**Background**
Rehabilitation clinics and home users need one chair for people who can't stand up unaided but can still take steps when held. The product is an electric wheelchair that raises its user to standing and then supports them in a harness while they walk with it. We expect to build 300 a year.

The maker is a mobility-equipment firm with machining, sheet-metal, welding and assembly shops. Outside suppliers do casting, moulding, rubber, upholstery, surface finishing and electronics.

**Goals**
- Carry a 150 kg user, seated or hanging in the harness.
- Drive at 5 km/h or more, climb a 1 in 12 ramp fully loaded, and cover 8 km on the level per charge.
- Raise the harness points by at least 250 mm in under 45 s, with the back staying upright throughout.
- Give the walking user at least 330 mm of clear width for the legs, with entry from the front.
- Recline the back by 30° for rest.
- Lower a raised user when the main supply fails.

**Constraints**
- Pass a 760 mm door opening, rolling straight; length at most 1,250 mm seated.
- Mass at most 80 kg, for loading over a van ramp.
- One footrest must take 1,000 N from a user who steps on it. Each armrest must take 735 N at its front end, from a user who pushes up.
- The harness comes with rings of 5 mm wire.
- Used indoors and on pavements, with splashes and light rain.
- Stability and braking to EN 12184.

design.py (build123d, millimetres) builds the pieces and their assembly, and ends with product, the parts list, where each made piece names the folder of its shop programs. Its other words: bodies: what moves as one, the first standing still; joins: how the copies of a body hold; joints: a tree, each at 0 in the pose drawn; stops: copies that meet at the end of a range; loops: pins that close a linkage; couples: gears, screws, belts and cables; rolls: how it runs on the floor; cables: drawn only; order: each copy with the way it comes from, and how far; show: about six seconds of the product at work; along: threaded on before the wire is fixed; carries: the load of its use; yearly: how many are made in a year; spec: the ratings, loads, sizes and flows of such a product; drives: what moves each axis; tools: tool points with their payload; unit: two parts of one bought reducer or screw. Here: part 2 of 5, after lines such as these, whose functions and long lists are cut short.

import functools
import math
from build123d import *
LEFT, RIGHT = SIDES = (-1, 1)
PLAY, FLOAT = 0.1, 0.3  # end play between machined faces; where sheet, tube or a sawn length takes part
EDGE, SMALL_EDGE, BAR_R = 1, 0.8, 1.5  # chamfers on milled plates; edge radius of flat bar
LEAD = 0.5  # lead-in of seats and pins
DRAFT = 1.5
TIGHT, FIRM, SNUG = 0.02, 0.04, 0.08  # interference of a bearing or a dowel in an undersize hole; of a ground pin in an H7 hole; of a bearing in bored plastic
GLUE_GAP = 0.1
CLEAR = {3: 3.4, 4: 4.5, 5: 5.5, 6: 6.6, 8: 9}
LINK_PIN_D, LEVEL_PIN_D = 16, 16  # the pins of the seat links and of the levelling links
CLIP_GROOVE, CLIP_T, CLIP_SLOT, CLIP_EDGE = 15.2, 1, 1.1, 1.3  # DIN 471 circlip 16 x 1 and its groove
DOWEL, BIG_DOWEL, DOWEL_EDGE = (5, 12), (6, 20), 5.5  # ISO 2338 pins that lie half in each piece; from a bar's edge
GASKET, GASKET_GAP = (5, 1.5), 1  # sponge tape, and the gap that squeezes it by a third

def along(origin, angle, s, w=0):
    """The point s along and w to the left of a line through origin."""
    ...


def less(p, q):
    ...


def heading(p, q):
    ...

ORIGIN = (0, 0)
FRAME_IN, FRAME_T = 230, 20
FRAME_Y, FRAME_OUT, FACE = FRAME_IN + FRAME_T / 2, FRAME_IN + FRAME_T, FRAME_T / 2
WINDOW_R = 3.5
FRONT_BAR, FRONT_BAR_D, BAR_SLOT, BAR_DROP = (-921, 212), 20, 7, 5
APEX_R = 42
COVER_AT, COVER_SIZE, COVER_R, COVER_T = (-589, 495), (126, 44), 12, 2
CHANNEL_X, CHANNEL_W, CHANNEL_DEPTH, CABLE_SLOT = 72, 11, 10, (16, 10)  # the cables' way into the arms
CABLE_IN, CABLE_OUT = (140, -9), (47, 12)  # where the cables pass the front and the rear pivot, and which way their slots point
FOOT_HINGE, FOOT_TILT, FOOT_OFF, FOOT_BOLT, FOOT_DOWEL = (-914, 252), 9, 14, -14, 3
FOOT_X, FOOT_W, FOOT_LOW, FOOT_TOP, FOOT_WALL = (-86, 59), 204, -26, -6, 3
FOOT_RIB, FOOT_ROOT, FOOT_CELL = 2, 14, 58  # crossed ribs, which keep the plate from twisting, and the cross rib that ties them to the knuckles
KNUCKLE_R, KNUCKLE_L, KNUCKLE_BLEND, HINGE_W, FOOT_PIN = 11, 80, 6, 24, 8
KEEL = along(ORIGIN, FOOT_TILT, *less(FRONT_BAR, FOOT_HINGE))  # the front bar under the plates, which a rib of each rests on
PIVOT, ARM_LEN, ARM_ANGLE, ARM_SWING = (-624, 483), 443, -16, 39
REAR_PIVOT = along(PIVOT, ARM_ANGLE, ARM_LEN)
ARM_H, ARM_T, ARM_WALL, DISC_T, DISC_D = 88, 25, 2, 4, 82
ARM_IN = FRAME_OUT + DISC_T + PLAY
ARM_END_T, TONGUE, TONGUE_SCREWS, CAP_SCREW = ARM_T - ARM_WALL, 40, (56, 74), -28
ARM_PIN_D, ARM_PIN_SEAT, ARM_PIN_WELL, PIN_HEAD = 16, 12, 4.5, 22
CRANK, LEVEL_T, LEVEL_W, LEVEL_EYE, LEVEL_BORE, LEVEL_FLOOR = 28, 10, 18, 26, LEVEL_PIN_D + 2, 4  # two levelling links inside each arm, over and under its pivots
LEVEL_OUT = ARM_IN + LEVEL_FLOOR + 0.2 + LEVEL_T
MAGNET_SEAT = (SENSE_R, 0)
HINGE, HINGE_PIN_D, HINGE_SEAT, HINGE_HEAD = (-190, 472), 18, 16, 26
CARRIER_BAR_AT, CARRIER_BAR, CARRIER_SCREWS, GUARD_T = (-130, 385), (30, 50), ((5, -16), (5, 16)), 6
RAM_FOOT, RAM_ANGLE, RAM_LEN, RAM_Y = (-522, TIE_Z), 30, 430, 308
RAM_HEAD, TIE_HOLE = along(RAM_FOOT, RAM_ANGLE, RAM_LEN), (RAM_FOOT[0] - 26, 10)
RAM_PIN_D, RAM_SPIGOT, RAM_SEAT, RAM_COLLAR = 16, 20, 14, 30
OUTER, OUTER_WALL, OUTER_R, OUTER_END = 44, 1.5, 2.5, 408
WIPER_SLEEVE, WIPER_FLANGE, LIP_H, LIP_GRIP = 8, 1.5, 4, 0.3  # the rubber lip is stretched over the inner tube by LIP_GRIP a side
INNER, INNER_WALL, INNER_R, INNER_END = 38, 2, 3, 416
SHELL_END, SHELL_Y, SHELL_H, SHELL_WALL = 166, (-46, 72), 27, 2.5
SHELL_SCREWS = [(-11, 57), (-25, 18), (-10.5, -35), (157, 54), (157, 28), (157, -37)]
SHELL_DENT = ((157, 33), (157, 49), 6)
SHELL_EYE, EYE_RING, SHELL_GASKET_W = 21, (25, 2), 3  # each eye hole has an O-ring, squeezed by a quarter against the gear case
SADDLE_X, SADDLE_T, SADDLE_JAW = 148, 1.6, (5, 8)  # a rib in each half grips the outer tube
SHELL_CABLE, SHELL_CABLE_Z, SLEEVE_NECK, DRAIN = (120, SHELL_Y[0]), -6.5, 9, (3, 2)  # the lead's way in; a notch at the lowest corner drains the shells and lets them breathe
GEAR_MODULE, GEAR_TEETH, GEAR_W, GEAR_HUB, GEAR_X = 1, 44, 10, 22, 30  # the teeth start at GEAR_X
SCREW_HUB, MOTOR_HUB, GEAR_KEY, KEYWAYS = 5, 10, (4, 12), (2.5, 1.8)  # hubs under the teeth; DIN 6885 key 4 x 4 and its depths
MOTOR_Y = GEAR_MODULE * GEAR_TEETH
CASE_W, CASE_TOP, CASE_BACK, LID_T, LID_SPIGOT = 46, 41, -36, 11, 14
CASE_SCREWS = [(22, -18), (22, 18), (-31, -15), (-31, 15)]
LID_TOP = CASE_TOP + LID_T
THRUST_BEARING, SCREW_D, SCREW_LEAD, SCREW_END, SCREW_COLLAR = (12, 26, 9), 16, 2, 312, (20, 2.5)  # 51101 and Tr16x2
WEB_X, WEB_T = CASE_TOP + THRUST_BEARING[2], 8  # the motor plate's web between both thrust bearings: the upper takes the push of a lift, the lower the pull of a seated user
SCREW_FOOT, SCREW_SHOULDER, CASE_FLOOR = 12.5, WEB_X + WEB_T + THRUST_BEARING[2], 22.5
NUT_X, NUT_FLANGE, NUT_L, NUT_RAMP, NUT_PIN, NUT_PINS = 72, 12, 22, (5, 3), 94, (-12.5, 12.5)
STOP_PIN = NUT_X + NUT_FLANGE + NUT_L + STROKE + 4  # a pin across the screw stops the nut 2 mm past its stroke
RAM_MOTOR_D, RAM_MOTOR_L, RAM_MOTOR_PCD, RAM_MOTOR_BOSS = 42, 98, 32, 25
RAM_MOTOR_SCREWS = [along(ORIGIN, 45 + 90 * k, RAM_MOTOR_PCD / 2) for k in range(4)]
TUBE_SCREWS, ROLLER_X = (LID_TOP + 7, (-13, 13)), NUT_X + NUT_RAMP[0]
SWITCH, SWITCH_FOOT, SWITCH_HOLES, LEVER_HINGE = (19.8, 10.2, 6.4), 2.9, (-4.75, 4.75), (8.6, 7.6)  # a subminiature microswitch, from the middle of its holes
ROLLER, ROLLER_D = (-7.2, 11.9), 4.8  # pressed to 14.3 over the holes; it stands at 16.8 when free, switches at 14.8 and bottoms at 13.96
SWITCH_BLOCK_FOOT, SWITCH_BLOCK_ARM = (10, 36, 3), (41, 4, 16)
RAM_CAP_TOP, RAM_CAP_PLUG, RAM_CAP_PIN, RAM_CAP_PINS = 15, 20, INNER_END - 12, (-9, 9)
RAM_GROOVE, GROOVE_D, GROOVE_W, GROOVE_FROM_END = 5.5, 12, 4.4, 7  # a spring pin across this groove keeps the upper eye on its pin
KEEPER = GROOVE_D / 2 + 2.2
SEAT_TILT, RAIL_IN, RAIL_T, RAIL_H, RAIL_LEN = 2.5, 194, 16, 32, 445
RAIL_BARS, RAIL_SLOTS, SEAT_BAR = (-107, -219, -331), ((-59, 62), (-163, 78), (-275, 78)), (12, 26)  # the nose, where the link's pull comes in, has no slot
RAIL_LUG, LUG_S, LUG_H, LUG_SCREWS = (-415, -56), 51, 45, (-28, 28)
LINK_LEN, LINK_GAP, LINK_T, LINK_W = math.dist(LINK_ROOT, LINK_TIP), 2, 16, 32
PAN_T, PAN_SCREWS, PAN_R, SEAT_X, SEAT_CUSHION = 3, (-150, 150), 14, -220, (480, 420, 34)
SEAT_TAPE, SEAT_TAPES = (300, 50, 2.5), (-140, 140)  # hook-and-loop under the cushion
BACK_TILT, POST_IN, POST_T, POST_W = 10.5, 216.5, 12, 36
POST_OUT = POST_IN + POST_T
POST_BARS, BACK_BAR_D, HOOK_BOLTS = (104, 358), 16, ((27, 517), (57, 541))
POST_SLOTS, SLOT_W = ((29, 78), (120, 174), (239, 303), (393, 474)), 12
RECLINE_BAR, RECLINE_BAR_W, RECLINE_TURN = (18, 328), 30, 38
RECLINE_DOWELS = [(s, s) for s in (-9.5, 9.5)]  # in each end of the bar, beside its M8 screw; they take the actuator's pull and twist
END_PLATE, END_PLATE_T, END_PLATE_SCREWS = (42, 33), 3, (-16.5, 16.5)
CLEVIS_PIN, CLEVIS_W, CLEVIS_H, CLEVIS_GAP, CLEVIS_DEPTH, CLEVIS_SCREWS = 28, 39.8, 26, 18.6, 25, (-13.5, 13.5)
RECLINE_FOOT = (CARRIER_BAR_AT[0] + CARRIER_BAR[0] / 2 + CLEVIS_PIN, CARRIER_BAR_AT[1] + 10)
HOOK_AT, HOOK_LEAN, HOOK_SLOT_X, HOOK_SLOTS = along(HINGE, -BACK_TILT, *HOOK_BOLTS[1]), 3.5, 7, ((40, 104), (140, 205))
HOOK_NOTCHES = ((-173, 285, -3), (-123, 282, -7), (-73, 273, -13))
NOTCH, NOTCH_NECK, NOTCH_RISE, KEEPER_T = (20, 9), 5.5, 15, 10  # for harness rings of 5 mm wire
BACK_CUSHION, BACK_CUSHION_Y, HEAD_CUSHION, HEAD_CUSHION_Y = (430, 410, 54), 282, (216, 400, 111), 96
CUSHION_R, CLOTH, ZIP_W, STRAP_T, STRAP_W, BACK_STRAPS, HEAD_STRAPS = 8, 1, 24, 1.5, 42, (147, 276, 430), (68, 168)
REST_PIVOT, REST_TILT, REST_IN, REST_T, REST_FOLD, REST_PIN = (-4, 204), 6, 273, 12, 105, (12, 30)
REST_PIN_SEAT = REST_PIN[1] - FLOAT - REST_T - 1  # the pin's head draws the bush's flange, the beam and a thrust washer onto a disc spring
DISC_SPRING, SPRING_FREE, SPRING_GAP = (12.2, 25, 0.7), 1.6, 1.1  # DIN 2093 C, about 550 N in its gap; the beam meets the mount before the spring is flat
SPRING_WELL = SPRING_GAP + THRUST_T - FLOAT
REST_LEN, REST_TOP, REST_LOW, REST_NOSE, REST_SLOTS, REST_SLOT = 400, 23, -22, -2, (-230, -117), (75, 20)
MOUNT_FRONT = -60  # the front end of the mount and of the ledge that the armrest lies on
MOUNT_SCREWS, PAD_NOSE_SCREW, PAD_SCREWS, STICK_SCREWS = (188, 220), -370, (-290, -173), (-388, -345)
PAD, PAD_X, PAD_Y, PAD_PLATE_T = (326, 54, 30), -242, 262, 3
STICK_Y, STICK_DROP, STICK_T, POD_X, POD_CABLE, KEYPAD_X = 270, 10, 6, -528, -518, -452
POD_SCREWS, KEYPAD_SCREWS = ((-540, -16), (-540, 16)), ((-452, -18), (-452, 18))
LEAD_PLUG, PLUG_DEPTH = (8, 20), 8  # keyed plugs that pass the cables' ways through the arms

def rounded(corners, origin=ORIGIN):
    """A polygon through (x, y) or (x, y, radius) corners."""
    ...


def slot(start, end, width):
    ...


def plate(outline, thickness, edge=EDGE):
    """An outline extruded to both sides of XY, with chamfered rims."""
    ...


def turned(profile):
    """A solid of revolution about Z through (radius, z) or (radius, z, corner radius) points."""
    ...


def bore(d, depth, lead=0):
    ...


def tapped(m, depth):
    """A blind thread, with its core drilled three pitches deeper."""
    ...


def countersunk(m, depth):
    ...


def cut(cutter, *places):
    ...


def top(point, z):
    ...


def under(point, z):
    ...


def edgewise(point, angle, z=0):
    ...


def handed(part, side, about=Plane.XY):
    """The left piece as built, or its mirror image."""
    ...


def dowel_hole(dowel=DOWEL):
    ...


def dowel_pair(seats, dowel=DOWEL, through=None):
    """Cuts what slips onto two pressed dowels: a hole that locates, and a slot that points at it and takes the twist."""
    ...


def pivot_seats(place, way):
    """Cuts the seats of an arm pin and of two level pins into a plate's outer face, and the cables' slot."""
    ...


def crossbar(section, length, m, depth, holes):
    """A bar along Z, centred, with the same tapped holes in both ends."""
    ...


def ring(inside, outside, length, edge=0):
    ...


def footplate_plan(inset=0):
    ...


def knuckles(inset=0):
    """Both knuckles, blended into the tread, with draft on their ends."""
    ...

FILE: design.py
def footplate_room():
    """The ribbed underside."""
    depth = FOOT_TOP - FOOT_LOW - FOOT_WALL
    with BuildSketch() as lattice:
        with Locations(*[Location((KEEL[0], FOOT_ROOT + (k + 0.5) * FOOT_CELL), a) for k in range(-2, 5) for a in (-45, 45)]):
            Rectangle(2 * FOOT_W, FOOT_RIB)
        with Locations((0, FOOT_ROOT)):
            Rectangle(2 * FOOT_W, FOOT_W, align=(Align.CENTER, Align.MIN), mode=Mode.INTERSECT)
    with BuildSketch(Plane.XY.offset(FOOT_LOW)) as cells:
        add(footplate_plan(FOOT_WALL))
        with Locations((0, FOOT_ROOT)):
            Rectangle(2 * FOOT_W, FOOT_RIB, mode=Mode.SUBTRACT)
        with Locations(*[(side * (KNUCKLE_L - FOOT_WALL) / 2, FOOT_ROOT) for side in SIDES]):
            Rectangle(FOOT_RIB, FOOT_W, align=(Align.CENTER, Align.MAX), mode=Mode.SUBTRACT)
        add(lattice.sketch, mode=Mode.SUBTRACT)
    with BuildPart() as part:
        extrude(cells.sketch, depth, dir=(0, 0, 1), taper=0.6)
        add(knuckles(FOOT_WALL + 0.5))
    return part.part


def make_footplate(side, raw=False):
    keel = KEEL[1] + FRONT_BAR_D / 2
    with BuildPart() as part:
        extrude(Pos(Z=FOOT_LOW) * footplate_plan(), FOOT_TOP - FOOT_LOW, taper=1)
        chamfer(part.faces().sort_by(Axis.Z)[-1].edges().filter_by_position(Axis.Y, 30, FOOT_W), 1.5)
        add(knuckles())
        with BuildSketch(Plane.XY.offset(FOOT_TOP)):  # tread
            with Locations((sum(FOOT_X) / 2 - 2, 100)):
                with GridLocations(8, 0, 15, 1):
                    Rectangle(2, 150)
        extrude(amount=1)
        add(footplate_room(), mode=Mode.SUBTRACT)
        with BuildSketch(Plane.XY.offset(keel)):
            with Locations((KEEL[0], FOOT_ROOT)):
                Rectangle(2.4, FOOT_W - FOOT_OFF - FOOT_ROOT - 2, align=(Align.CENTER, Align.MIN))
        extrude(amount=FOOT_TOP - 1 - keel, taper=-0.6)
        if not raw:
            cut(bore(FOOT_PIN + 0.2, KNUCKLE_L), edgewise((KNUCKLE_L / 2, 0), 0))
    return handed(part.part, side, Plane.XZ)


def make_foot_hinge():
    """Lies in XY as seen along the hinge; -X is its face on the front plate."""
    with BuildPart() as part:
        extrude(rounded([(-FOOT_OFF, -24), (10, -24, 3), (10, 10, 9.5), (-FOOT_OFF, 10)]), HINGE_W / 2, both=True)
        cut(bore(FOOT_PIN - TIGHT, HINGE_W), top(ORIGIN, HINGE_W / 2))
        cut(tapped(8, 16), edgewise((-FOOT_OFF, FOOT_BOLT), 180))
        cut(bore(5, 6), edgewise((-FOOT_OFF, FOOT_DOWEL), 180))
    return part.part


# Lift arms. An end's origin is its pivot, on the face toward the frame; x runs into the tube.

def make_arm_tube():
    """Its ends are screwed in on a two-pin jig, which gives the arm the levelling links' length; the tube is 1 mm short, so that they can shift either way."""
    length = ARM_LEN - ARM_H - 1
    with BuildPart() as part:
        with BuildSketch(Plane.YZ.offset((ARM_LEN - length) / 2)):
            Rectangle(ARM_H, ARM_T)
            Rectangle(ARM_H - 2 * ARM_WALL, ARM_T - 2 * ARM_WALL, mode=Mode.SUBTRACT)
        extrude(amount=length)
        cut(bore(CLEAR[5], ARM_WALL), *[under((x, 0), -ARM_T / 2) for s in TONGUE_SCREWS for x in (s, ARM_LEN - s)])
    return part.part


def arm_nose():
    r = ARM_H / 2
    with BuildSketch() as sketch:
        Circle(r)
        Rectangle(r, ARM_H, align=(Align.MIN, Align.CENTER))
    return sketch.sketch


def make_arm_end():
    r, fit, swing = ARM_H / 2, ARM_WALL + 0.2, Edge.make_circle(CRANK, start_angle=65, end_angle=115)
    with BuildSketch() as channels:  # room for the levelling links and the cables
        add(rounded([(-26, 5, 5.5), (-5, 13.5, 12), (r + TONGUE + 10, 13.5), (r + TONGUE + 10, 40.3), (0, 40.3), (-26, 26, 8)]))
        SlotArc(swing, LEVEL_EYE + 1)
        mirror(about=Plane.XZ)
    with BuildSketch() as slots:  # the level pins and the cables swing in these
        SlotArc(swing, LEVEL_PIN_D + 1)
        SlotArc(Edge.make_circle(CRANK, start_angle=115, end_angle=CABLE_IN[0] - ARM_ANGLE), CABLE_SLOT[1] + 3)
        mirror(about=Plane.XZ)
    with BuildPart() as part:
        extrude(arm_nose(), ARM_END_T)
        with Locations((r, 0, ARM_T / 2)):
            Box(TONGUE, ARM_H - 2 * fit, ARM_T - 2 * fit, align=(Align.MIN, Align.CENTER, Align.CENTER))
        extrude(Pos(Z=LEVEL_FLOOR) * channels.sketch, ARM_END_T, mode=Mode.SUBTRACT)
        extrude(slots.sketch, ARM_END_T, mode=Mode.SUBTRACT)
        cut(bore(25, ARM_PIN_WELL), top(ORIGIN, ARM_END_T))
        cut(bore(ARM_PIN_D + 2, ARM_END_T, LEAD), top(ORIGIN, ARM_END_T - ARM_PIN_WELL))
        cut(tapped(4, 9), top((CAP_SCREW, 0), ARM_END_T))
        cut(tapped(5, 12), *[under((x, 0), fit) for x in TONGUE_SCREWS])
        cut(bore(6 + GLUE_GAP, 3), under(MAGNET_SEAT, 0))
    return part.part


def make_arm_cap():
    with BuildPart() as part:
        extrude(arm_nose(), ARM_WALL)
        cut(bore(CLEAR[4], ARM_WALL), top((CAP_SCREW, 0), ARM_WALL))
    return part.part


def make_level_link():
    with BuildSketch() as outline:
        Rectangle(ARM_LEN, LEVEL_W)
        with GridLocations(ARM_LEN, 0, 2, 1):
            Circle(LEVEL_EYE / 2)
        fillet(outline.vertices().filter_by(lambda v: abs(abs(v.Y) - LEVEL_W / 2) < 0.01), 10)
    with BuildPart() as part:
        add(plate(outline.sketch, LEVEL_T, 0))
        cut(bore(LEVEL_BORE, LEVEL_T, LEAD), *[top((x, 0), LEVEL_T / 2) for x in (-ARM_LEN / 2, ARM_LEN / 2)])
    return part.part


def make_thrust_disc():
    with BuildPart() as part:
        with BuildSketch():
            Circle(DISC_D / 2)
            Circle(ARM_PIN_D / 2 + 0.2, mode=Mode.SUBTRACT)
            with Locations((0, CRANK), (0, -CRANK)):
                Circle(LEVEL_PIN_D / 2 + FLOAT, mode=Mode.SUBTRACT)
            with Locations(*[along(ORIGIN, a, CRANK) for a in (CABLE_IN[0], CABLE_OUT[0])]):
                Circle(CABLE_SLOT[1] / 2 + 1, mode=Mode.SUBTRACT)
        extrude(amount=DISC_T / 2, both=True)
    return part.part


def headed_pin(d, length, head_d, m, depth):
    """A pin that a screw draws to the floor of its seat; the head's underside is z = 0."""
    r, head = d / 2 - 0.015, head_d / 2
    with BuildPart() as part:
        add(turned([(0, 3), (head - LEAD, 3), (head, 3 - LEAD), (head, 0), (r, 0), (r, LEAD - length), (r - LEAD, -length), (0, -length)]))
        cut(tapped(m, depth), under(ORIGIN, -length))
    return part.part


def pressed_pin(d, seat, length):
    """A ground pin that is pressed in up to z = 0; its journal stands out by the length."""
    tight, r = (d + FIRM) / 2, d / 2 - 0.015
    return turned([(0, -seat), (tight - LEAD, -seat), (tight, LEAD - seat), (tight, 0), (r, 0), (r, length - LEAD), (r - LEAD, length), (0, length)])


ARM_PIN_Y = ARM_IN + ARM_END_T - ARM_PIN_WELL + 1 + FLOAT
HINGE_PIN_Y = RAIL_IN - 1 - FLOAT
LEVEL_SPAN, LINK_SPAN = LEVEL_OUT + FLOAT - FRAME_OUT, LINK_GAP + RAIL_T + 1 + PLAY  # from a pin's seat to its circlip or washer
LEVEL_SEAT, LINK_SEAT = FRAME_T - COVER_T - 0.2, LINK_T - 0.2


def make_level_pin():
    with BuildPart() as part:
        add(pressed_pin(LEVEL_PIN_D, LEVEL_SEAT, LEVEL_SPAN + CLIP_SLOT + CLIP_EDGE))
        cut(ring(CLIP_GROOVE, 2 * LEVEL_PIN_D, CLIP_SLOT), Pos(Z=LEVEL_SPAN))
    return part.part


def make_link_pin():
    with BuildPart() as part:
        add(pressed_pin(LINK_PIN_D, LINK_SEAT, LINK_SPAN))
        cut(tapped(6, 12), top(ORIGIN, LINK_SPAN))
    return part.part


def make_arm_pin():
    return headed_pin(ARM_PIN_D, ARM_PIN_Y - FRAME_OUT + ARM_PIN_SEAT, PIN_HEAD, 8, 21)


def make_hinge_pin():
    return headed_pin(HINGE_PIN_D, FRAME_IN + HINGE_SEAT - HINGE_PIN_Y, HINGE_HEAD, 6, 16)


def make_hinge_spacer():
    return ring(HINGE_PIN_D + 0.2, HINGE_HEAD, POST_IN - RAIL_IN - RAIL_T - 2 * FLOAT)


# Carrier: the upright plates at the arms' rear pivots, which is their origin

CARRIER_EDGE = [(72, 131, 20), (103, 45, 25), (50, -76, 14)]
CARRIER_BOLTS = [less(along(CARRIER_BAR_AT, 0, *p), REAR_PIVOT) for p in CARRIER_SCREWS]


def make_carrier_plate(side):
    hinge, ram = less(HINGE, REAR_PIVOT), less(RAM_HEAD, REAR_PIVOT)
    with BuildSketch() as outline:
        add(rounded([(-28, 0), (-28, 131, 14), *CARRIER_EDGE, (0, -34)]))
        Circle(APEX_R)
        for p in ((-28, 31), (9, -41)):
            fillet(outline.vertices().sort_by_distance(p)[0], 10)
    with BuildPart() as part:
        add(plate(outline.sketch, FRAME_T))
        pivot_seats(*CABLE_OUT)
        cut(countersunk(8, FRAME_T), under(ORIGIN, -FACE), under(ram, -FACE))
        cut(bore(RAM_SPIGOT, RAM_SEAT, LEAD), top(ram, FACE))
        cut(bore(HINGE_PIN_D, HINGE_SEAT, LEAD), under(hinge, -FACE))
        cut(bore(CLEAR[6], FRAME_T), top(hinge, FACE))
        cut(bore(CLEAR[8], FRAME_T), *[top(p, FACE) for p in CARRIER_BOLTS])
    return handed(part.part, side)


def make_carrier_guard():
    with BuildPart() as part:
        add(plate(rounded([(66, 118, 2), (76, 120, 2), *CARRIER_EDGE[1:], (18, -49, 2), (47, -30, 25), (59, 6, 15), (48, 30, 15), (50, 56, 15), (74, 72, 10)]), GUARD_T, 0))
        cut(bore(CLEAR[8], GUARD_T), *[top(p, GUARD_T / 2) for p in CARRIER_BOLTS])
    return part.part


def make_carrier_bar():
    """The seat's thrust would toe the plates in; they bear on the bar's front edge, 20 mm ahead of its screws."""
    with BuildPart() as part:
        add(crossbar(CARRIER_BAR, 2 * FRAME_IN, 8, 22, CARRIER_SCREWS))
        cut(bore(CLEAR[6], CARRIER_BAR[0]), *[edgewise((CARRIER_BAR[0] / 2, RECLINE_FOOT[1] - CARRIER_BAR_AT[1]), 0, z) for z in CLEVIS_SCREWS])
    return part.part


# Lift actuators

CASE_WELL, CASE_WELL_D = 3, 25  # the wells of the lower eye take the flanges of its bushes and the spigots of the shells
OUTER_PLUG, INNER_PLUG = OUTER - 2 * OUTER_WALL - FLOAT, INNER - 2 * INNER_WALL - FLOAT  # across what goes into the tubes
SWITCH_AT = (ROLLER_X - ROLLER[0], -(OUTER_PLUG + ROLLER_D) / 2 - ROLLER[1])
FOOT_PIN_FROM = RAM_Y - CASE_W / 2 + CASE_WELL - 1 - PLAY - FRAME_OUT
FOOT_PIN_TO = RAM_Y + CASE_W / 2 - CASE_WELL + 1 + PLAY - FRAME_OUT
HEAD_PIN_FROM = RAM_Y - INNER / 2 - 1 - PLAY - FRAME_OUT


def stub_pin(profile):
    """A pin that stands out of a plate on a spigot and a collar; the plate's face is z = 0."""
    r = RAM_SPIGOT / 2 - 0.015
    with BuildPart() as part:
        add(turned([(0, 0.5 - RAM_SEAT), (r - LEAD, 0.5 - RAM_SEAT), (r, 1 - RAM_SEAT), (r, 0), (RAM_COLLAR / 2, 0), *profile]))
        cut(tapped(8, 17), under(ORIGIN, 0.5 - RAM_SEAT))
    return part.part


def make_ram_foot_pin():
    r, collar = RAM_PIN_D / 2 - 0.015, RAM_Y - SHELL_H - 1 - FRAME_OUT
    with BuildPart() as part:
        add(stub_pin([(RAM_COLLAR / 2, collar - 1), (RAM_COLLAR / 2 - 1, collar), (10, collar), (10, FOOT_PIN_FROM), (r, FOOT_PIN_FROM), (r, FOOT_PIN_TO - LEAD), (r - LEAD, FOOT_PIN_TO), (0, FOOT_PIN_TO)]))
        cut(tapped(6, 13), top(ORIGIN, FOOT_PIN_TO))
    return part.part


def make_ram_head_pin():
    r, groove = RAM_PIN_D / 2 - 0.015, RAM_Y + RAM_GROOVE - FRAME_OUT
    near, far, end = groove - GROOVE_W / 2, groove + GROOVE_W / 2, groove + GROOVE_FROM_END
    return stub_pin([(RAM_COLLAR / 2, HEAD_PIN_FROM - 1), (RAM_COLLAR / 2 - 1, HEAD_PIN_FROM), (r, HEAD_PIN_FROM), (r, near), (GROOVE_D / 2, near), (GROOVE_D / 2, far),
                     (r, far), (r, end - LEAD), (r - LEAD, end), (0, end)])


def make_gear_case():
    """The lower eye, and the room of the gears and of the screw's lock nut."""
    with BuildSketch(Plane.YZ.offset(CASE_FLOOR)) as room:
        with Locations(ORIGIN, (MOTOR_Y, 0)):
            Circle(MOTOR_Y / 2 + 2)
        with Locations((-5, 0)):
            Rectangle(38, 2 * CASE_W)
        with Locations((MOTOR_Y / 2, 0)):
            Rectangle(20, 24)
    with BuildPart() as part:
        extrude(rounded([(-17, -17, 15), (4, -17, 7), (10, CASE_BACK, 4), (CASE_TOP, CASE_BACK), (CASE_TOP, 30), (10, 30, 4), (4, 17, 7), (-17, 17, 15)]), CASE_W / 2, both=True)
        extrude(room.sketch, CASE_TOP, mode=Mode.SUBTRACT)
        cut(bore(21, CASE_FLOOR - SCREW_FOOT + 1), edgewise((CASE_FLOOR, 0), 0))
        cut(bore(CASE_WELL_D, CASE_WELL), top(ORIGIN, CASE_W / 2), under(ORIGIN, -CASE_W / 2))
        cut(bore(RAM_PIN_D + 2, CASE_W), top(ORIGIN, CASE_W / 2))
        cut(tapped(4, 11), *[edgewise((CASE_TOP, y), 0, z) for y, z in CASE_SCREWS])
    return part.part


def make_motor_plate():
    """Carries the screw's bush between both thrust bearings, the motor and the outer tube; it lies in XY with +Z along the screw."""
    inside, half = OUTER_PLUG, CASE_W / 2
    with BuildPart() as part:
        extrude(rounded([(CASE_BACK, -half, 3), (MOTOR_Y + 22, -half, 21), (MOTOR_Y + 22, half, 21), (CASE_BACK, half, 3)]), LID_T)
        with BuildSketch(Plane.XY.offset(LID_T)):
            RectangleRounded(inside, inside, 2)
        extrude(amount=LID_SPIGOT)
        cut(bore(THRUST_BEARING[1] + 1, WEB_X - CASE_TOP, LEAD), under(ORIGIN, 0))
        cut(bore(THRUST_BEARING[1] + 1, LID_TOP + LID_SPIGOT - WEB_X - WEB_T, LEAD), top(ORIGIN, LID_T + LID_SPIGOT))
        cut(bore(THRUST_BEARING[0] + 2, LID_T + LID_SPIGOT), under(ORIGIN, 0))
        cut(bore(RAM_MOTOR_BOSS + 0.1, 3), top((MOTOR_Y, 0), LID_T))
        cut(bore(14, LID_T), top((MOTOR_Y, 0), LID_T))
        for p in RAM_MOTOR_SCREWS:
            cut(bore(CLEAR[4], LID_T), under(along((MOTOR_Y, 0), 0, *p), 0))
            cut(bore(7.5, 4.5), under(along((MOTOR_Y, 0), 0, *p), 0))
        for p in CASE_SCREWS:
            cut(bore(CLEAR[4], LID_T + LID_SPIGOT), under(p, 0))
            cut(bore(7.5, 4.5 + LID_SPIGOT), top(p, LID_T + LID_SPIGOT))
        cut(tapped(4, 9), *[edgewise((-inside / 2, y), 180, TUBE_SCREWS[0] - CASE_TOP) for y in TUBE_SCREWS[1]])
    return part.part


def gear_outline(module, teeth, backlash):
    pitch = module * teeth / 2
    base, root, tip = pitch * math.cos(math.radians(20)), pitch - 1.25 * module, pitch + module
    roll = lambda r: math.tan(a := math.acos(min(base / r, 1))) - a
    half = lambda r: math.degrees((math.pi * module - 2 * backlash) / (4 * pitch) + roll(pitch) - roll(r))
    at = lambda r, way, k: along(ORIGIN, 360 * k / teeth + way * half(r), r)
    with BuildSketch() as sketch:
        with BuildLine():
            for k in range(teeth):
                ThreePointArc(at(root, -1, k), at(pitch, -1, k), at(tip, -1, k))
                Line(at(tip, -1, k), at(tip, 1, k))
                ThreePointArc(at(tip, 1, k), at(pitch, 1, k), at(root, 1, k))
                Line(at(root, 1, k), at(root, -1, k + 1))
        make_face()
    return sketch.sketch


GEAR_BACKLASH, GEAR_PIN, GEAR_TIP = 0.06, 3, GEAR_MODULE * (GEAR_TEETH + 2)
GEAR_KEYWAY = GEAR_KEY[0] + 0.05  # D10, so that the gear slides over its key
GEAR_PIN_Z, MOTOR_REACH = -3.5, 17  # the motor's gear: its cross pin from the foot of the teeth, and how far the shaft goes into it

def make_spur_gear(teeth=True):
    """Pinned to the motor's shaft, 1 mm clear of the motor plate; the teeth start at z = 0."""
    with BuildPart() as part:
        add(turned([(0, -MOTOR_HUB), (GEAR_HUB / 2, -MOTOR_HUB), (GEAR_HUB / 2, 0), (GEAR_TIP / 2, 0), (GEAR_TIP / 2, GEAR_W), (0, GEAR_W)]))
        cut(bore(THRUST_BEARING[0], GEAR_W + MOTOR_HUB, LEAD), top(ORIGIN, GEAR_W))
        if teeth:
            extrude(gear_outline(GEAR_MODULE, GEAR_TEETH, GEAR_BACKLASH), GEAR_W + MOTOR_HUB, both=True, mode=Mode.INTERSECT)
            cut(bore(GEAR_PIN, GEAR_HUB), edgewise((GEAR_HUB / 2, 0), 0, GEAR_PIN_Z))
    return part.part


def make_screw_gear(teeth=True):
    """Keyed to the lead screw; the lock nut draws its boss against the lower thrust bearing. The teeth start at z = 0."""
    r, boss, end = THRUST_BEARING[0] / 2, SCREW_COLLAR[0] / 2, CASE_TOP - GEAR_X
    with BuildPart() as part:
        add(turned([(r, -SCREW_HUB), (GEAR_HUB / 2, -SCREW_HUB), (GEAR_HUB / 2, 0), (GEAR_TIP / 2, 0), (GEAR_TIP / 2, GEAR_W), (boss, GEAR_W), (boss, end), (r, end)]))
        if teeth:
            extrude(gear_outline(GEAR_MODULE, GEAR_TEETH, GEAR_BACKLASH), end, both=True, mode=Mode.INTERSECT)
            Box(r + KEYWAYS[1], GEAR_KEYWAY, 2 * end, align=(Align.MIN, Align.CENTER, Align.CENTER), mode=Mode.SUBTRACT)
    return part.part


KEY_SEAT = edgewise((THRUST_BEARING[0] / 2 - KEYWAYS[0], 0), 0, (GEAR_X - SCREW_HUB + CASE_TOP) / 2 + 1)


def make_gear_key():
    width, length = GEAR_KEY
    with BuildPart() as part:
        with BuildSketch():
            SlotOverall(length, width)
        extrude(amount=width)
    return part.part


def square_tube(size, wall, r, start, end):
    with BuildPart() as part:
        with BuildSketch(Plane.YZ.offset(start)):
            RectangleRounded(size, size, r)
            RectangleRounded(size - 2 * wall, size - 2 * wall, r - wall, mode=Mode.SUBTRACT)
        extrude(amount=end - start)
    return part.part


def make_outer_tube():
    with BuildPart() as part:
        add(square_tube(OUTER, OUTER_WALL, OUTER_R, LID_TOP, OUTER_END))
        cut(bore(CLEAR[4], OUTER_WALL), *[edgewise((TUBE_SCREWS[0], -OUTER / 2), -90, z) for z in TUBE_SCREWS[1]])
        cut(bore(10, OUTER_WALL), edgewise((ROLLER_X, -OUTER / 2), -90))  # for the end switch's roller
    return part.part


def make_inner_tube():
    with BuildPart() as part:
        add(square_tube(INNER, INNER_WALL, INNER_R, NUT_X + NUT_FLANGE, INNER_END))
        cut(bore(4, INNER), *[top((NUT_PIN, y), INNER / 2) for y in NUT_PINS], *[edgewise((RAM_CAP_PIN, INNER / 2), 90, z) for z in RAM_CAP_PINS])
    return part.part


def make_tube_wiper():
    """Guides the inner tube in the outer tube's mouth, and carries the rubber lip."""
    way = INNER + 0.4
    with BuildPart() as part:
        with BuildSketch():
            RectangleRounded(OUTER, OUTER, OUTER_R)
        extrude(amount=WIPER_FLANGE)
        with BuildSketch():
            RectangleRounded(OUTER_PLUG, OUTER_PLUG, 1.5)
        extrude(amount=-WIPER_SLEEVE)
        with BuildSketch():
            RectangleRounded(way, way, INNER_R + 0.25)
        extrude(amount=WIPER_SLEEVE, both=True, mode=Mode.SUBTRACT)
    return part.part


def round_inner_tube(gap, z):
    """The inner tube's section, grown by a gap."""
    with BuildSketch(Plane.XY.offset(z)) as sketch:
        RectangleRounded(INNER + 2 * gap, INNER + 2 * gap, INNER_R + gap)
    return sketch.sketch


def wiper_way():
    with BuildPart() as part:
        loft([round_inner_tube(1 - LIP_GRIP, 0), round_inner_tube(-LIP_GRIP, LIP_H)], ruled=True)
    return part.part


def make_wiper_lip():
    """Bonded to the wiper's flange; it leans on the inner tube and sheds the water that runs down it."""
    with BuildPart() as part:
        with BuildSketch():
            RectangleRounded(OUTER, OUTER, OUTER_R)
        extrude(amount=WIPER_FLANGE)
        loft([round_inner_tube(2 - LIP_GRIP, WIPER_FLANGE), round_inner_tube(1.1 - LIP_GRIP, LIP_H)], ruled=True)
        add(wiper_way(), mode=Mode.SUBTRACT)
    return part.part


def make_ram_cap():
    """The upper eye, which is its origin; +Z faces the carrier. Its plug and pins are bedded in sealant."""
    end = INNER_END - RAM_LEN
    with BuildPart() as part:
        with BuildSketch(Plane.YZ.offset(end)):
            RectangleRounded(INNER, INNER, INNER_R)
        extrude(amount=RAM_CAP_TOP - end)
        chamfer(part.faces().sort_by(Axis.X)[-1].edges(), EDGE)
        with BuildSketch(Plane.YZ.offset(end)):
            RectangleRounded(INNER_PLUG, INNER_PLUG, 2)
        extrude(amount=-RAM_CAP_PLUG)
        cut(bore(RAM_PIN_D + 2, INNER - 4, LEAD), top(ORIGIN, INNER / 2))
        cut(bore(4, INNER), edgewise((KEEPER, INNER / 2), 90, -RAM_GROOVE))
        cut(bore(4, INNER), *[edgewise((RAM_CAP_PIN - RAM_LEN, INNER / 2), 90, z) for z in RAM_CAP_PINS])
    return part.part


def shell_plan(inset=0, beyond=0):
    """The housing's outline at the parting; beyond moves both long sides out."""
    low, high, end = SHELL_Y[0] + inset - beyond, SHELL_Y[1] - inset + beyond, SHELL_END - inset
    return rounded([(end, low, 5 - inset), (end, high, 5 - inset), (inset - 15, high, 6 - inset), (inset - 44, sum(SHELL_Y) / 2, 85 - inset), (inset - 15, low, 6 - inset)])


def shell_body(inset=0):
    """Half of the motor housing, from the parting at z = 0, with the motor's barrel along its upper edge."""
    low, high, lean = SHELL_Y[0] + inset, SHELL_Y[1] - inset, SHELL_H * math.tan(math.radians(1))
    with BuildPart() as part:
        extrude(shell_plan(inset, 1), SHELL_H - inset, taper=1)
        section = [(low, -1), (high, -1), (high - lean, SHELL_H - inset, 20 - inset), (low + lean, SHELL_H - inset, 4 - inset)]
        extrude(Plane.YZ * rounded(section), 200, both=True, mode=Mode.INTERSECT)
    return part.part


def lead_way(z):
    """The place of the lead in the shells' lower wall; Z points out and Y to the parting."""
    return Location(Plane(origin=(*SHELL_CABLE, z), x_dir=(math.copysign(1, -z), 0, 0), z_dir=(0, -1, 0)))


def sleeve_neck():
    """It fills its notch up to the gasket, and so can't turn."""
    r, rim = SLEEVE_NECK / 2, -SHELL_CABLE_Z - GASKET_GAP
    return rounded([(-r - 0.2, rim), (-r, -r, r - 0.1), (r, -r, r - 0.1), (r + 0.2, rim)])


def shell_room(screwed):
    """What the core of the mould fills: the inside, the tube's mouth and, in the base, the notches of the lead and the drain."""
    mouth, r = OUTER / 2 + GASKET_GAP, OUTER_R + GASKET_GAP
    with BuildPart() as part:
        add(shell_body(SHELL_WALL))
        extrude(Plane.YZ.offset(SHELL_END) * rounded([(-mouth - 0.12, 0), (mouth + 0.12, 0), (mouth - 0.1, mouth, r), (0.1 - mouth, mouth, r)]), 4, both=True)
        if not screwed:
            extrude(lead_way(-SHELL_CABLE_Z) * sleeve_neck(), 6, both=True)
            with Locations((-9, SHELL_Y[0], 0)):
                Box(DRAIN[0], 3 * SHELL_WALL, DRAIN[1] + GASKET_GAP, align=(Align.CENTER, Align.CENTER, Align.MIN))
    return part.part


def shell_well(screwed):
    """The well of a screw's head, or the blind one that cores out its boss."""
    return turned([(0, 0), (1.6, 0), (1.6, 2.5), (2.9, 2.5), (3.15, SHELL_H), (0, SHELL_H)] if screwed else [(0, 14), (2, 14), (2.2, SHELL_H), (0, SHELL_H)])


def make_ram_shell(screwed):
    """The half that takes the screws' heads, or the base, whose bosses stand over its rim by the gasket's gap; the same actuator serves both sides.

    The screws close the halves on the drive: each has a spigot in a well of the gear case and a saddle on the outer tube.
    """
    jaw, reach = SADDLE_JAW
    with BuildPart() as inside:
        with BuildSketch():
            with Locations(*SHELL_SCREWS):
                Circle(4.3 if screwed else 3.3)
        extrude(amount=SHELL_H, taper=-0.6)
        with BuildSketch(Plane.XY.offset(OUTER / 2 - reach)):
            with Locations(*[(SADDLE_X, side * (OUTER + jaw + FLOAT) / 2) for side in SIDES]):
                Rectangle(SADDLE_T, jaw)
        extrude(amount=SHELL_H, taper=-0.6)
        with Locations((SADDLE_X, 0, (OUTER + PLAY) / 2)):
            Box(SADDLE_T, OUTER + jaw, SHELL_H, align=(Align.CENTER, Align.CENTER, Align.MIN))
        with Locations((0, 0, CASE_W / 2 - CASE_WELL + 1 + PLAY)):
            add(turned([(0, 0), (CASE_WELL_D / 2 - LEAD, 0), ((CASE_WELL_D - PLAY) / 2, LEAD), ((CASE_WELL_D - PLAY) / 2, SHELL_H), (0, SHELL_H)]))
        add(shell_body(SHELL_WALL / 2), mode=Mode.INTERSECT)
    with BuildPart() as part:
        add(shell_body())
        add(shell_room(screwed), mode=Mode.SUBTRACT)
        if not screwed:
            split(bisect_by=Plane.XY.offset(GASKET_GAP))
        add(inside.part)
        cut(bore(SHELL_EYE, SHELL_H), top(ORIGIN, SHELL_H))
        extrude(Pos(Z=SHELL_H) * slot(*SHELL_DENT), -0.8, mode=Mode.SUBTRACT)
        cut(shell_well(screwed), *[top(p, 0) for p in SHELL_SCREWS])
        if not screwed:
            cut(bore(2.3, 12), *[under(p, 0) for p in SHELL_SCREWS])
    return handed(part.part, LEFT if screwed else RIGHT)


def make_shell_gasket():
    """Self-adhesive sponge on the base's rim; its ends meet the tape round the tube."""
    with BuildPart() as part:
        with BuildSketch():
            add(shell_plan())
            add(shell_plan(SHELL_GASKET_W), mode=Mode.SUBTRACT)
            with Locations((SHELL_END, 0)):
                Rectangle(4 * SHELL_GASKET_W, OUTER + 2 * GASKET[1], mode=Mode.SUBTRACT)
        extrude(amount=GASKET[1])
    return part.part


def make_mouth_tape():
    """Sponge tape round the outer tube, in the shells' mouth."""
    width, t = GASKET
    return square_tube(OUTER + 2 * t, t, OUTER_R + t, SHELL_END - width, SHELL_END)


def make_lead_sleeve():
    """The angled strain relief that is moulded on the lift's lead; the wall lies in its groove, and the lead leaves along -X."""
    r, inner = -SHELL_CABLE_Z - GASKET_GAP, -SHELL_WALL - 0.2
    with BuildPart() as part:
        add(turned([(0, 0), (r + 0.5, 0), (r + 0.5, 16, 3), (0, 16)]))
        extrude(sleeve_neck(), inner, dir=(0, 0, 1))
        add(turned([(0, inner), (r, inner), (r, -9), (0, -9)]))
        with Locations(edgewise(ORIGIN, 180, 10)):
            Cylinder(SLEEVE_NECK / 2, 14, align=(Align.CENTER, Align.CENTER, Align.MIN))
    return part.part


def make_lead_screw():
    """Tr16x2 over a collar; its journal has a keyway and an M10 end. Along +Z from the lower eye."""
    journal, thread, (collar, length) = THRUST_BEARING[0] / 2 - 0.015, GEAR_X - SCREW_HUB + 1, SCREW_COLLAR
    with BuildPart() as part:
        add(turned([(0, SCREW_FOOT), (4, SCREW_FOOT), (5, SCREW_FOOT + 1), (5, thread), (journal - LEAD, thread), (journal, thread + LEAD), (journal, SCREW_SHOULDER), (collar / 2, SCREW_SHOULDER),
                    (collar / 2, SCREW_SHOULDER + length), (SCREW_D / 2, SCREW_SHOULDER + length), (SCREW_D / 2, SCREW_END - 2), (SCREW_D / 2 - 2, SCREW_END), (0, SCREW_END)]))
        cut(make_gear_key(), KEY_SEAT)
        cut(bore(4, SCREW_D), edgewise((SCREW_D / 2, 0), 0, STOP_PIN))
    return part.part


def make_lead_nut():
    """Its flange slides in the outer tube and lifts the end switch's roller on a ramp, either way round; its body is pinned in the inner tube."""
    run, rise = NUT_RAMP
    with BuildPart() as part:
        for size, start, length in ((OUTER_PLUG, NUT_X, NUT_FLANGE), (INNER_PLUG, NUT_X + NUT_FLANGE, NUT_L)):
            with BuildSketch(Plane.YZ.offset(start)):
                RectangleRounded(size, size, 2)
                Circle(SCREW_D / 2 + 0.1, mode=Mode.SUBTRACT)
            extrude(amount=length)
        chamfer(part.faces().sort_by(Axis.X)[0].outer_wire().edges(), EDGE)
        for side in SIDES:
            edge = side * OUTER_PLUG / 2
            extrude(rounded([(NUT_X, edge), (NUT_X + run, edge), (NUT_X, edge - side * rise)]), OUTER, both=True, mode=Mode.SUBTRACT)
        cut(bore(4, INNER), *[top((NUT_PIN, y), INNER / 2) for y in NUT_PINS])
    return part.part


def make_ram_motor():
    """Planetary gearbox, motor and Hall sensor; its face is z = 0 and its shaft points to +Z."""
    r = RAM_MOTOR_D / 2
    with BuildPart() as part:
        add(turned([(6.05, 2.5), (RAM_MOTOR_BOSS / 2, 2.5), (RAM_MOTOR_BOSS / 2, 0), (r, 0), (r, -36), (r - 0.5, -36), (r - 0.5, 6 - RAM_MOTOR_L, 2), (14, 6 - RAM_MOTOR_L), (14, -RAM_MOTOR_L), (0, -RAM_MOTOR_L), (0, -10), (6.05, -10)]))
        cut(bore(4, 8), *[top(p, 0) for p in RAM_MOTOR_SCREWS])
    return part.part


def make_ram_motor_shaft():
    end = LID_TOP - GEAR_X - GEAR_W + MOTOR_REACH
    with BuildPart() as part:
        add(turned([(0, -9.9), (6, -9.9), (6, end - LEAD), (6 - LEAD, end), (0, end)]))
        cut(bore(GEAR_PIN, 12), edgewise((6, 0), 0, LID_TOP - GEAR_X - GEAR_PIN_Z))
    return part.part


def make_end_switch():
    """Its lever trails, and is drawn as the nut's flange presses it."""
    (length, height, t), (x, y) = SWITCH, LEVER_HINGE
    with BuildPart() as part:
        with Locations((0, height / 2 - SWITCH_FOOT)):
            Box(length, height, t)
        with BuildSketch():
            add(rounded([(x, y), (ROLLER[0] - 1, y + 1), (ROLLER[0] - 1, y + 0.7), (x - 1, y - 0.3), (x, y - 0.3)]))
            with Locations(ROLLER):
                Circle(ROLLER_D / 2)
                Rectangle(2, ROLLER[1] - y - 0.8, align=(Align.CENTER, Align.MAX))
        extrude(amount=1.8, both=True)
        with Locations(*[(k, -SWITCH_FOOT) for k in (-8, 8)]):  # potted outlets of the leads
            Box(2, 3, 3)
        cut(bore(2.35, t), *[top((k, 0), t / 2) for k in SWITCH_HOLES])
    return part.part


def make_switch_block():
    """Holds the end switch on the outer tube, under both of the tube's screws; z = 0 lies on the tube."""
    (foot, span, t), (length, width, height) = SWITCH_BLOCK_FOOT, SWITCH_BLOCK_ARM
    start, face = TUBE_SCREWS[0] - foot / 2, -SWITCH[2] / 2
    knee, end = start + foot, start + length
    with BuildPart() as part:
        extrude(rounded([(start, -span / 2, 2), (knee, -span / 2, 2), (knee, face - width, 4.5), (end, face - width), (end, face), (knee, face, 4.5), (knee, span / 2, 2), (start, span / 2, 2)]), t)
        with Locations((start, face)):
            Box(length, width, height, align=(Align.MIN, Align.MAX, Align.MIN))
        cut(bore(CLEAR[4], t), *[top((TUBE_SCREWS[0], y), t) for y in TUBE_SCREWS[1]])
        cut(bore(2, width), *[edgewise((SWITCH_AT[0] + x, face), 90, -SWITCH_AT[1] - OUTER / 2) for x in SWITCH_HOLES])
    return part.part


# Seat

def make_seat_rail(side):
    h, (x, y) = RAIL_H / 2, RAIL_LUG
    with BuildSketch() as outline:
        add(rounded([(h, -h, 15.5), (h, h, 15.5), (-RAIL_LEN, h, 8), (-RAIL_LEN, -h, 12), (x - 15, y - 16, 13), (x + 13, y - 16, 13), (x + 34, -h, 40)]))
        for middle, length in RAIL_SLOTS:
            add(slot((middle - length / 2, 0), (middle + length / 2, 0), SLOT_W), mode=Mode.SUBTRACT)
    with BuildPart() as part:
        add(plate(outline.sketch, RAIL_T))
        cut(bore(HINGE_PIN_D + 2, RAIL_T), top(ORIGIN, RAIL_T / 2))
        cut(bore(LINK_PIN_D + 2, RAIL_T), top(RAIL_LUG, RAIL_T / 2))
        cut(countersunk(6, RAIL_T), *[top((x, 0), RAIL_T / 2) for x in RAIL_BARS])
    return handed(part.part, side)


def make_seat_link():
    with BuildSketch() as outline:
        add(slot((-LINK_W / 2, 0), (LINK_LEN + LINK_W / 2, 0), LINK_W))
        with Locations((LINK_LEN / 2, 0)):
            with GridLocations(68, 0, 3, 1):
                SlotOverall(56, SLOT_W, mode=Mode.SUBTRACT)
    with BuildPart() as part:
        add(plate(outline.sketch, LINK_T))
        cut(bore(LINK_PIN_D, LINK_T), top(ORIGIN, LINK_T / 2), top((LINK_LEN, 0), LINK_T / 2))
    return part.part


LUG_FOOT, LUG_WELL = 10, FRAME_T - RAIL_T


def make_seat_lug():
    half = [(36, 0), (36, LUG_FOOT, 1), (19, LUG_FOOT, WINDOW_R), (19, LUG_H + 19, 18.5)]
    with BuildPart() as part:
        add(plate(rounded([*half, *[(-c[0], *c[1:]) for c in half[::-1]]]), FRAME_T, 0.5))
        cut(bore(BUSH_FLANGE[LINK_PIN_D] + 1, LUG_WELL), top((0, LUG_H), FACE))
        cut(bore(LINK_PIN_D + 2, FRAME_T), top((0, LUG_H), FACE))
        cut(bore(CLEAR[6], LUG_FOOT), *[edgewise((x, LUG_FOOT), 90) for x in LUG_SCREWS])
        cut(dowel_hole(), edgewise(ORIGIN, -90))
    return part.part


SEAT_BAR_Y = (RAIL_H - SEAT_BAR[1]) / 2


def make_seat_bar():
    with BuildPart() as part:
        add(crossbar(SEAT_BAR, 2 * RAIL_IN, 6, 16, [(0, -SEAT_BAR_Y)]))
        cut(tapped(4, 10), *[edgewise((0, SEAT_BAR[1] / 2), 90, z) for z in PAN_SCREWS])
    return part.part


def make_seat_pan():
    with BuildPart() as part:
        with BuildSketch():
            RectangleRounded(*SEAT_CUSHION[:2], PAN_R)
            with Locations(*[(x - SEAT_X, y) for x in RAIL_BARS for y in PAN_SCREWS]):
                Circle(CLEAR[4] / 2, mode=Mode.SUBTRACT)
        extrude(amount=PAN_T)
    return part.part


def make_seat_tape():
    """Hook tape on the pan and loop tape on the cover, drawn as one."""
    with BuildPart() as part:
        Box(*SEAT_TAPE, align=(Align.CENTER, Align.CENTER, Align.MIN))
    return part.part


# Cushions stand on z = 0, and y runs across the chair. A box cover is a wrap and two side panels; a zip closes it underneath

BACK_GAPS, HEAD_GAPS = [v - BACK_CUSHION_Y for v in BACK_STRAPS], [v - HEAD_CUSHION_Y for v in HEAD_STRAPS]


def cushion_side(size, inset=0):
    with BuildSketch() as sketch:
        with Locations((0, size[2] / 2)):
            RectangleRounded(size[0] - 2 * inset, size[2] - 2 * inset, CUSHION_R - inset)
    return sketch.sketch


def make_foam(size):
    with BuildPart() as part:
        extrude(Plane.XZ * cushion_side(size, CLOTH), size[1] / 2 - CLOTH, both=True)
    return part.part


def make_cover(size):
    with BuildSketch() as section:
        add(cushion_side(size))
        add(cushion_side(size, CLOTH), mode=Mode.SUBTRACT)
        Rectangle(ZIP_W, 4 * CLOTH, mode=Mode.SUBTRACT)
    with BuildPart() as part:
        extrude(Plane.XZ * section.sketch, size[1] / 2 - CLOTH, both=True)
    return part.part


def make_side_panel(size, gaps=()):
    """Lies flat; it is notched where a strap is sewn into the seam."""
    with BuildPart() as part:
        with BuildSketch():
            add(cushion_side(size))
            for x in gaps:
                with Locations((x, 0)):
                    Rectangle(STRAP_W + 2, 2 * (CLOTH + STRAP_T), mode=Mode.SUBTRACT)
        extrude(amount=CLOTH / 2, both=True)
    return part.part


def make_zip(size):
    with BuildPart() as part:
        Box(ZIP_W, size[1] - 2 * CLOTH, CLOTH, align=(Align.CENTER, Align.CENTER, Align.MIN))
    return part.part


def make_strap(inner):
    """Stitched across the back of the cover; its ends go through a slot of each upright and hook onto each other behind. The uprights' front edge is x = 0."""
    web, span, lap = (POST_W - SLOT_W) / 2, 2 * (inner + POST_T), 200
    with BuildSketch() as section:
        with Locations((web / 2, 0)):
            RectangleRounded(web + 2 * STRAP_T, span + 2 * STRAP_T, STRAP_T + 0.5)
            Rectangle(web, span, mode=Mode.SUBTRACT)
        with Locations((web + 1.5 * STRAP_T, 0)):
            Rectangle(STRAP_T, lap)
    with BuildPart() as part:
        extrude(section.sketch, STRAP_W / 2, both=True)
    return part.part


# Back

END_PLATE_HOLES = [along(RECLINE_BAR, BACK_TILT, s) for s in END_PLATE_SCREWS]
RECLINE_PINS = [along(RECLINE_BAR, BACK_TILT + RECLINE_TURN, *p) for p in RECLINE_DOWELS]


def make_back_post(side):
    h, (low, high) = POST_W / 2, HOOK_BOLTS
    lean = heading(low, high)
    tips = [along(high, lean, 17, w) for w in (17, -17)]
    knees = [(x, p[1] - (p[0] - x) * math.tan(math.radians(lean))) for x, p in zip((-h, h), tips)]
    with BuildSketch() as outline:
        add(rounded([(-h, -h, h - 0.5), (h, -h, h - 0.5), (*knees[1], 60), (*tips[1], 16.5), (*tips[0], 16.5), (*knees[0], 80)]))
        with Locations(RECLINE_BAR):
            Circle(24)
        fillet([outline.vertices().sort_by_distance((h, RECLINE_BAR[1] + v))[0] for v in (-24, 24)], 22)
        for start, end in POST_SLOTS:
            add(slot((0, start), (0, end), SLOT_W), mode=Mode.SUBTRACT)
    with BuildPart() as part:
        add(plate(outline.sketch, POST_T))
        cut(bore(HINGE_PIN_D + 2, POST_T, LEAD), top(ORIGIN, POST_T / 2))
        cut(bore(CLEAR[6], POST_T), *[top((0, v), POST_T / 2) for v in POST_BARS])
        cut(bore(CLEAR[8], POST_T), *[top(p, POST_T / 2) for p in HOOK_BOLTS])
        cut(bore(10, POST_T), *[top((0, v), POST_T / 2) for v in MOUNT_SCREWS])
        cut(countersunk(8, POST_T), top(RECLINE_BAR, POST_T / 2))
        dowel_pair([top(p, POST_T / 2) for p in RECLINE_PINS], BIG_DOWEL, POST_T)
        cut(bore(3, POST_T), *[top(p, POST_T / 2) for p in END_PLATE_HOLES])
    return handed(part.part, side)


HOOK_FRONT = HOOK_SLOT_X - POST_W / 2  # the upright's front edge from the hook's upper bolt


def make_hook_arm():
    """Its origin is the upper bolt, which goes on into the head bar."""
    low = along(ORIGIN, -BACK_TILT, *less(*HOOK_BOLTS))
    upright = lambda x, y: along(ORIGIN, HOOK_LEAN, x, y)
    with BuildSketch() as outline:
        add(rounded([(28, -3, 20), (26, 110, 500), (9, 263, 62), (-115, 291, 400), (-204, 295, 17), (-204, 260, 17), (-118, 251, 400), (*upright(HOOK_FRONT, 232), 28),
                     (*upright(HOOK_FRONT, 9), 10), (low[0] - 21, low[1] + 6, 13), (low[0] - 7, low[1] - 20, 13)]))
        for start, end in HOOK_SLOTS:
            add(slot(upright(HOOK_SLOT_X, start), upright(HOOK_SLOT_X, end), SLOT_W), mode=Mode.SUBTRACT)
        with Locations(*[Location((x, y), a) for x, y, a in HOOK_NOTCHES]):  # T slots for the harness rings
            SlotOverall(*NOTCH, mode=Mode.SUBTRACT)
            Rectangle(NOTCH_NECK, NOTCH_RISE, align=(Align.CENTER, Align.MIN), mode=Mode.SUBTRACT)
    with BuildPart() as part:
        add(plate(outline.sketch, POST_T, SMALL_EDGE))
        cut(bore(8.2, POST_T), top(ORIGIN, POST_T / 2))
        cut(bore(8, POST_T), top(low, POST_T / 2))
    return part.part


def make_hook_keeper():
    """Pushed into a T slot from the side, it shuts the neck behind a harness ring."""
    head, stem = NOTCH[1] + FLOAT, NOTCH_NECK + FLOAT
    with BuildPart() as part:
        with BuildSketch():
            RectangleRounded(head, head, 3)
            add(slot((0, -stem / 2), (0, NOTCH_RISE), stem))
        extrude(amount=KEEPER_T / 2, both=True)
    return part.part


def make_head_bar():
    """Struts the hook arms apart behind the head cushion, against the inward pull of the harness."""
    return crossbar(BACK_BAR_D, 2 * (POST_IN - POST_T), 8, 18, [ORIGIN])


def make_back_bar():
    return crossbar(BACK_BAR_D, 2 * POST_IN, 6, 15, [ORIGIN])


def make_recline_bar():
    with BuildPart() as part:
        add(crossbar((RECLINE_BAR_W, RECLINE_BAR_W), 2 * POST_IN, 8, 15, [ORIGIN]))
        cut(dowel_hole(BIG_DOWEL), *[place(p, z) for p in RECLINE_DOWELS for place, z in ((top, POST_IN), (under, -POST_IN))])
        cut(bore(CLEAR[6], RECLINE_BAR_W), *[edgewise((0, RECLINE_BAR_W / 2), 90, z) for z in CLEVIS_SCREWS])
    return part.part


def make_end_plate():
    w, h = END_PLATE[0] / 2, END_PLATE[1] / 2
    with BuildPart() as part:
        add(plate(rounded([(-w, 0, 12), (7 - w, -h, 6), (w - 7, -h, 6), (w, 0, 12), (w - 7, h, 6), (7 - w, h, 6)]), END_PLATE_T, 0))
        cut(bore(CLEAR[3], END_PLATE_T), *[top((x, 0), END_PLATE_T / 2) for x in END_PLATE_SCREWS])
    return part.part


def make_clevis():
    """Its base is x = 0."""
    h = CLEVIS_H / 2
    with BuildPart() as part:
        extrude(rounded([(0, -h), (CLEVIS_PIN + 12, -h, 12), (CLEVIS_PIN + 12, h, 12), (0, h)]), CLEVIS_W / 2, both=True)
        with Locations((CLEVIS_PIN + 12 - CLEVIS_DEPTH, 0)):
            Box(30, 2 * CLEVIS_H, CLEVIS_GAP, align=(Align.MIN, Align.CENTER, Align.CENTER), mode=Mode.SUBTRACT)
        cut(bore(10, CLEVIS_W), top((CLEVIS_PIN, 0), CLEVIS_W / 2))
        cut(tapped(6, 13), *[edgewise(ORIGIN, 180, z) for z in CLEVIS_SCREWS])
    return part.part


RECLINE_TUBE, RECLINE_ROD, RECLINE_SOCKET = 253, 20, top((37, 38), 20)


def actuator_eye(length):
    """A flat eye at the origin on a tang along +X."""
    with BuildPart() as part:
        extrude(rounded([(-11, -11, 10.5), (length, -11), (length, 11), (-11, 11, 10.5)]), (CLEVIS_GAP - 0.4) / 2, both=True)
        cut(bore(10.1, CLEVIS_GAP), top(ORIGIN, CLEVIS_GAP / 2))
    return part.part


def make_recline_case():
    """Gear housing, motor and tube; x runs along the rod from the lower eye."""
    with BuildPart() as part:
        add(actuator_eye(24))
        extrude(Plane.YZ.offset(22) * rounded([(-16, -20, 4), (56, -20, 19), (56, 20, 19), (-16, 20, 4)]), 30)
        extrude(Plane.YZ.offset(52) * rounded([(-15, -19, 4), (15, -19, 4), (15, 19, 4), (-15, 19, 4)]), RECLINE_TUBE - 52)
        with Locations(edgewise((52, 36), 0)):
            add(turned([(0, 0), (18, 0), (18, 72, 3), (0, 72)]))
        cut(bore(RECLINE_ROD + 0.2, 190), edgewise((RECLINE_TUBE, 0), 0))
        cut(bore(LEAD_PLUG[0], PLUG_DEPTH), RECLINE_SOCKET)
    return part.part


def make_recline_rod():
    with BuildPart() as part:
        add(actuator_eye(26))
        with Locations(edgewise((26, 0), 0)):
            Cylinder(RECLINE_ROD / 2, 170, align=(Align.CENTER, Align.CENTER, Align.MIN))
    return part.part


# Armrests

MOUNT_T, MOUNT_PIN_LEN = REST_IN - FLOAT - POST_OUT, 20
MOUNT_BOLTS = [along(ORIGIN, REST_TILT - BACK_TILT, *less((0, v), REST_PIVOT)) for v in MOUNT_SCREWS]


def make_armrest_mount(side):
    """Its face on the post is z = 0; the ledge stops the armrest, level and folded back. The shoulders of its two screws fit post and mount like dowels, and end short of their seats' floors."""
    low, fold = REST_LOW - 10, math.radians(REST_FOLD)
    heel = [((REST_LOW - y * math.cos(fold)) / math.sin(fold), y) for y in (low, REST_LOW)]
    with BuildPart() as part:
        extrude(rounded([(MOUNT_FRONT, low, 2), (20, low, 4), (20, 28, 6), (-14, 28, 6), (MOUNT_FRONT, REST_LOW + 6, 6)]), MOUNT_T)
        extrude(Pos(Z=MOUNT_T) * rounded([(MOUNT_FRONT, low, 2), *heel, (MOUNT_FRONT, REST_LOW)]), REST_T + FLOAT)
        cut(bore(DISC_SPRING[1] + 1, SPRING_WELL), top(ORIGIN, MOUNT_T))
        for d, seat, depth in ((REST_PIN[0], top(ORIGIN, MOUNT_T), REST_PIN_SEAT), *((10, under(p, 0), MOUNT_PIN_LEN - POST_T + 0.5) for p in MOUNT_BOLTS)):
            m, run = SHOULDER[d][:2]
            cut(bore(d, depth), seat)
            cut(tapped(m, run + m / 4), seat * Pos(Z=-depth))
    return handed(part.part, side)


def make_armrest_beam():
    with BuildSketch() as outline:
        add(rounded([(-REST_LEN, REST_TOP, 2), (-REST_LEN, REST_NOSE, 3), (-326, REST_NOSE, 6), (-308, REST_LOW, 6), (34, REST_LOW, 3), (34, 38, 10), (-44, 38, 20), (-66, REST_TOP, 12)]))
        with Locations(*[(x, 0) for x in REST_SLOTS]):
            SlotOverall(*REST_SLOT, mode=Mode.SUBTRACT)
    with BuildPart() as part:
        add(plate(outline.sketch, REST_T, SMALL_EDGE))
        cut(bore(REST_PIN[0] + 2, REST_T), top(ORIGIN, REST_T / 2))
        cut(bore(CLEAR[4], REST_TOP - REST_LOW), *[edgewise((x, REST_TOP), 90) for x in (PAD_NOSE_SCREW, *PAD_SCREWS)])
        cut(tapped(4, 11), *[edgewise((x, REST_NOSE), -90) for x in STICK_SCREWS])
    return part.part


PAD_HOLES, CLINCH_HOLE = [(x - PAD_X, PAD_Y - REST_IN - REST_T / 2) for x in (PAD_NOSE_SCREW, *PAD_SCREWS)], 5.4
UNDER_REST, UNDER_HEADS = REST_LOW - 2.3, REST_LOW - 6.5  # the cables at their ties, and where they pass the heads of the pad's screws


def make_pad_plate():
    """With its clinch nuts and its pad it is one spare part, screwed on from below."""
    with BuildPart() as part:
        with BuildSketch():
            RectangleRounded(PAD[0] - 4, PAD[1] - 2, 8)
            with Locations(*PAD_HOLES):
                Circle(CLINCH_HOLE / 2, mode=Mode.SUBTRACT)
        extrude(amount=PAD_PLATE_T / 2, both=True)
    return part.part


def make_armrest_pad():
    length, width, height = PAD
    with BuildPart() as part:
        with BuildSketch():
            RectangleRounded(length, width, 10)
        extrude(amount=height, taper=DRAFT)
        section = [(-length / 2 - 5, -1), (length / 2 + 1, -1), (length / 2, height - 1, 18), (32 - length / 2, height - 1, 50), (-length / 2 - 5, height - 13)]
        extrude(Plane.XZ * rounded(section), width, both=True, mode=Mode.INTERSECT)
        extrude(Plane.YZ * rounded([(-width / 2 - 0.5, -1), (width / 2 + 0.5, -1), (width / 2 - 1.5, height - 1.5, 8), (1.5 - width / 2, height - 1.5, 8)]), length, both=True, mode=Mode.INTERSECT)
        cut(bore(9, 3), *[under((x, y * s), 0) for x, y in PAD_HOLES for s in SIDES])  # room for the clinch nuts
    return part.part

def make_cable_tie():
    """Drawn tight round the armrest's lower web and two cables; the slot's floor is z = 0."""
    strap, width, height = 1.2, REST_T + 0.6, 2.3 - UNDER_REST - REST_SLOT[1] / 2
    with BuildPart() as part:
        with BuildSketch(Plane.YZ):
            with Locations((0, -height / 2)):
                RectangleRounded(width + 2 * strap, height + 2 * strap, 1 + strap)
                RectangleRounded(width, height, 1, mode=Mode.SUBTRACT)
        extrude(amount=1.8, both=True)
        with Locations((0, -width / 2 - 2.3, -height / 2)):
            Box(6.2, 4.6, 6.4)
    return part.part


STICK_HOLES = [(x, REST_IN + REST_T / 2 - STICK_Y) for x in STICK_SCREWS]


def make_joystick_bracket():
    """Lies flat; x as on the armrest."""
    with BuildPart() as part:
        with BuildSketch():
            add(rounded([(-550, -26, 6), (-425, -26, 10), (-400, -4, 10), (-335, -4, 6), (-335, 26, 6), (-550, 26, 6)]))
            with Locations(*STICK_HOLES, *POD_SCREWS, *KEYPAD_SCREWS):
                Circle(CLEAR[4] / 2, mode=Mode.SUBTRACT)
            with Locations(*[(x, 0) for x in (POD_CABLE, KEYPAD_X)]):
                Circle(5, mode=Mode.SUBTRACT)
        extrude(amount=-STICK_T)
    return part.part
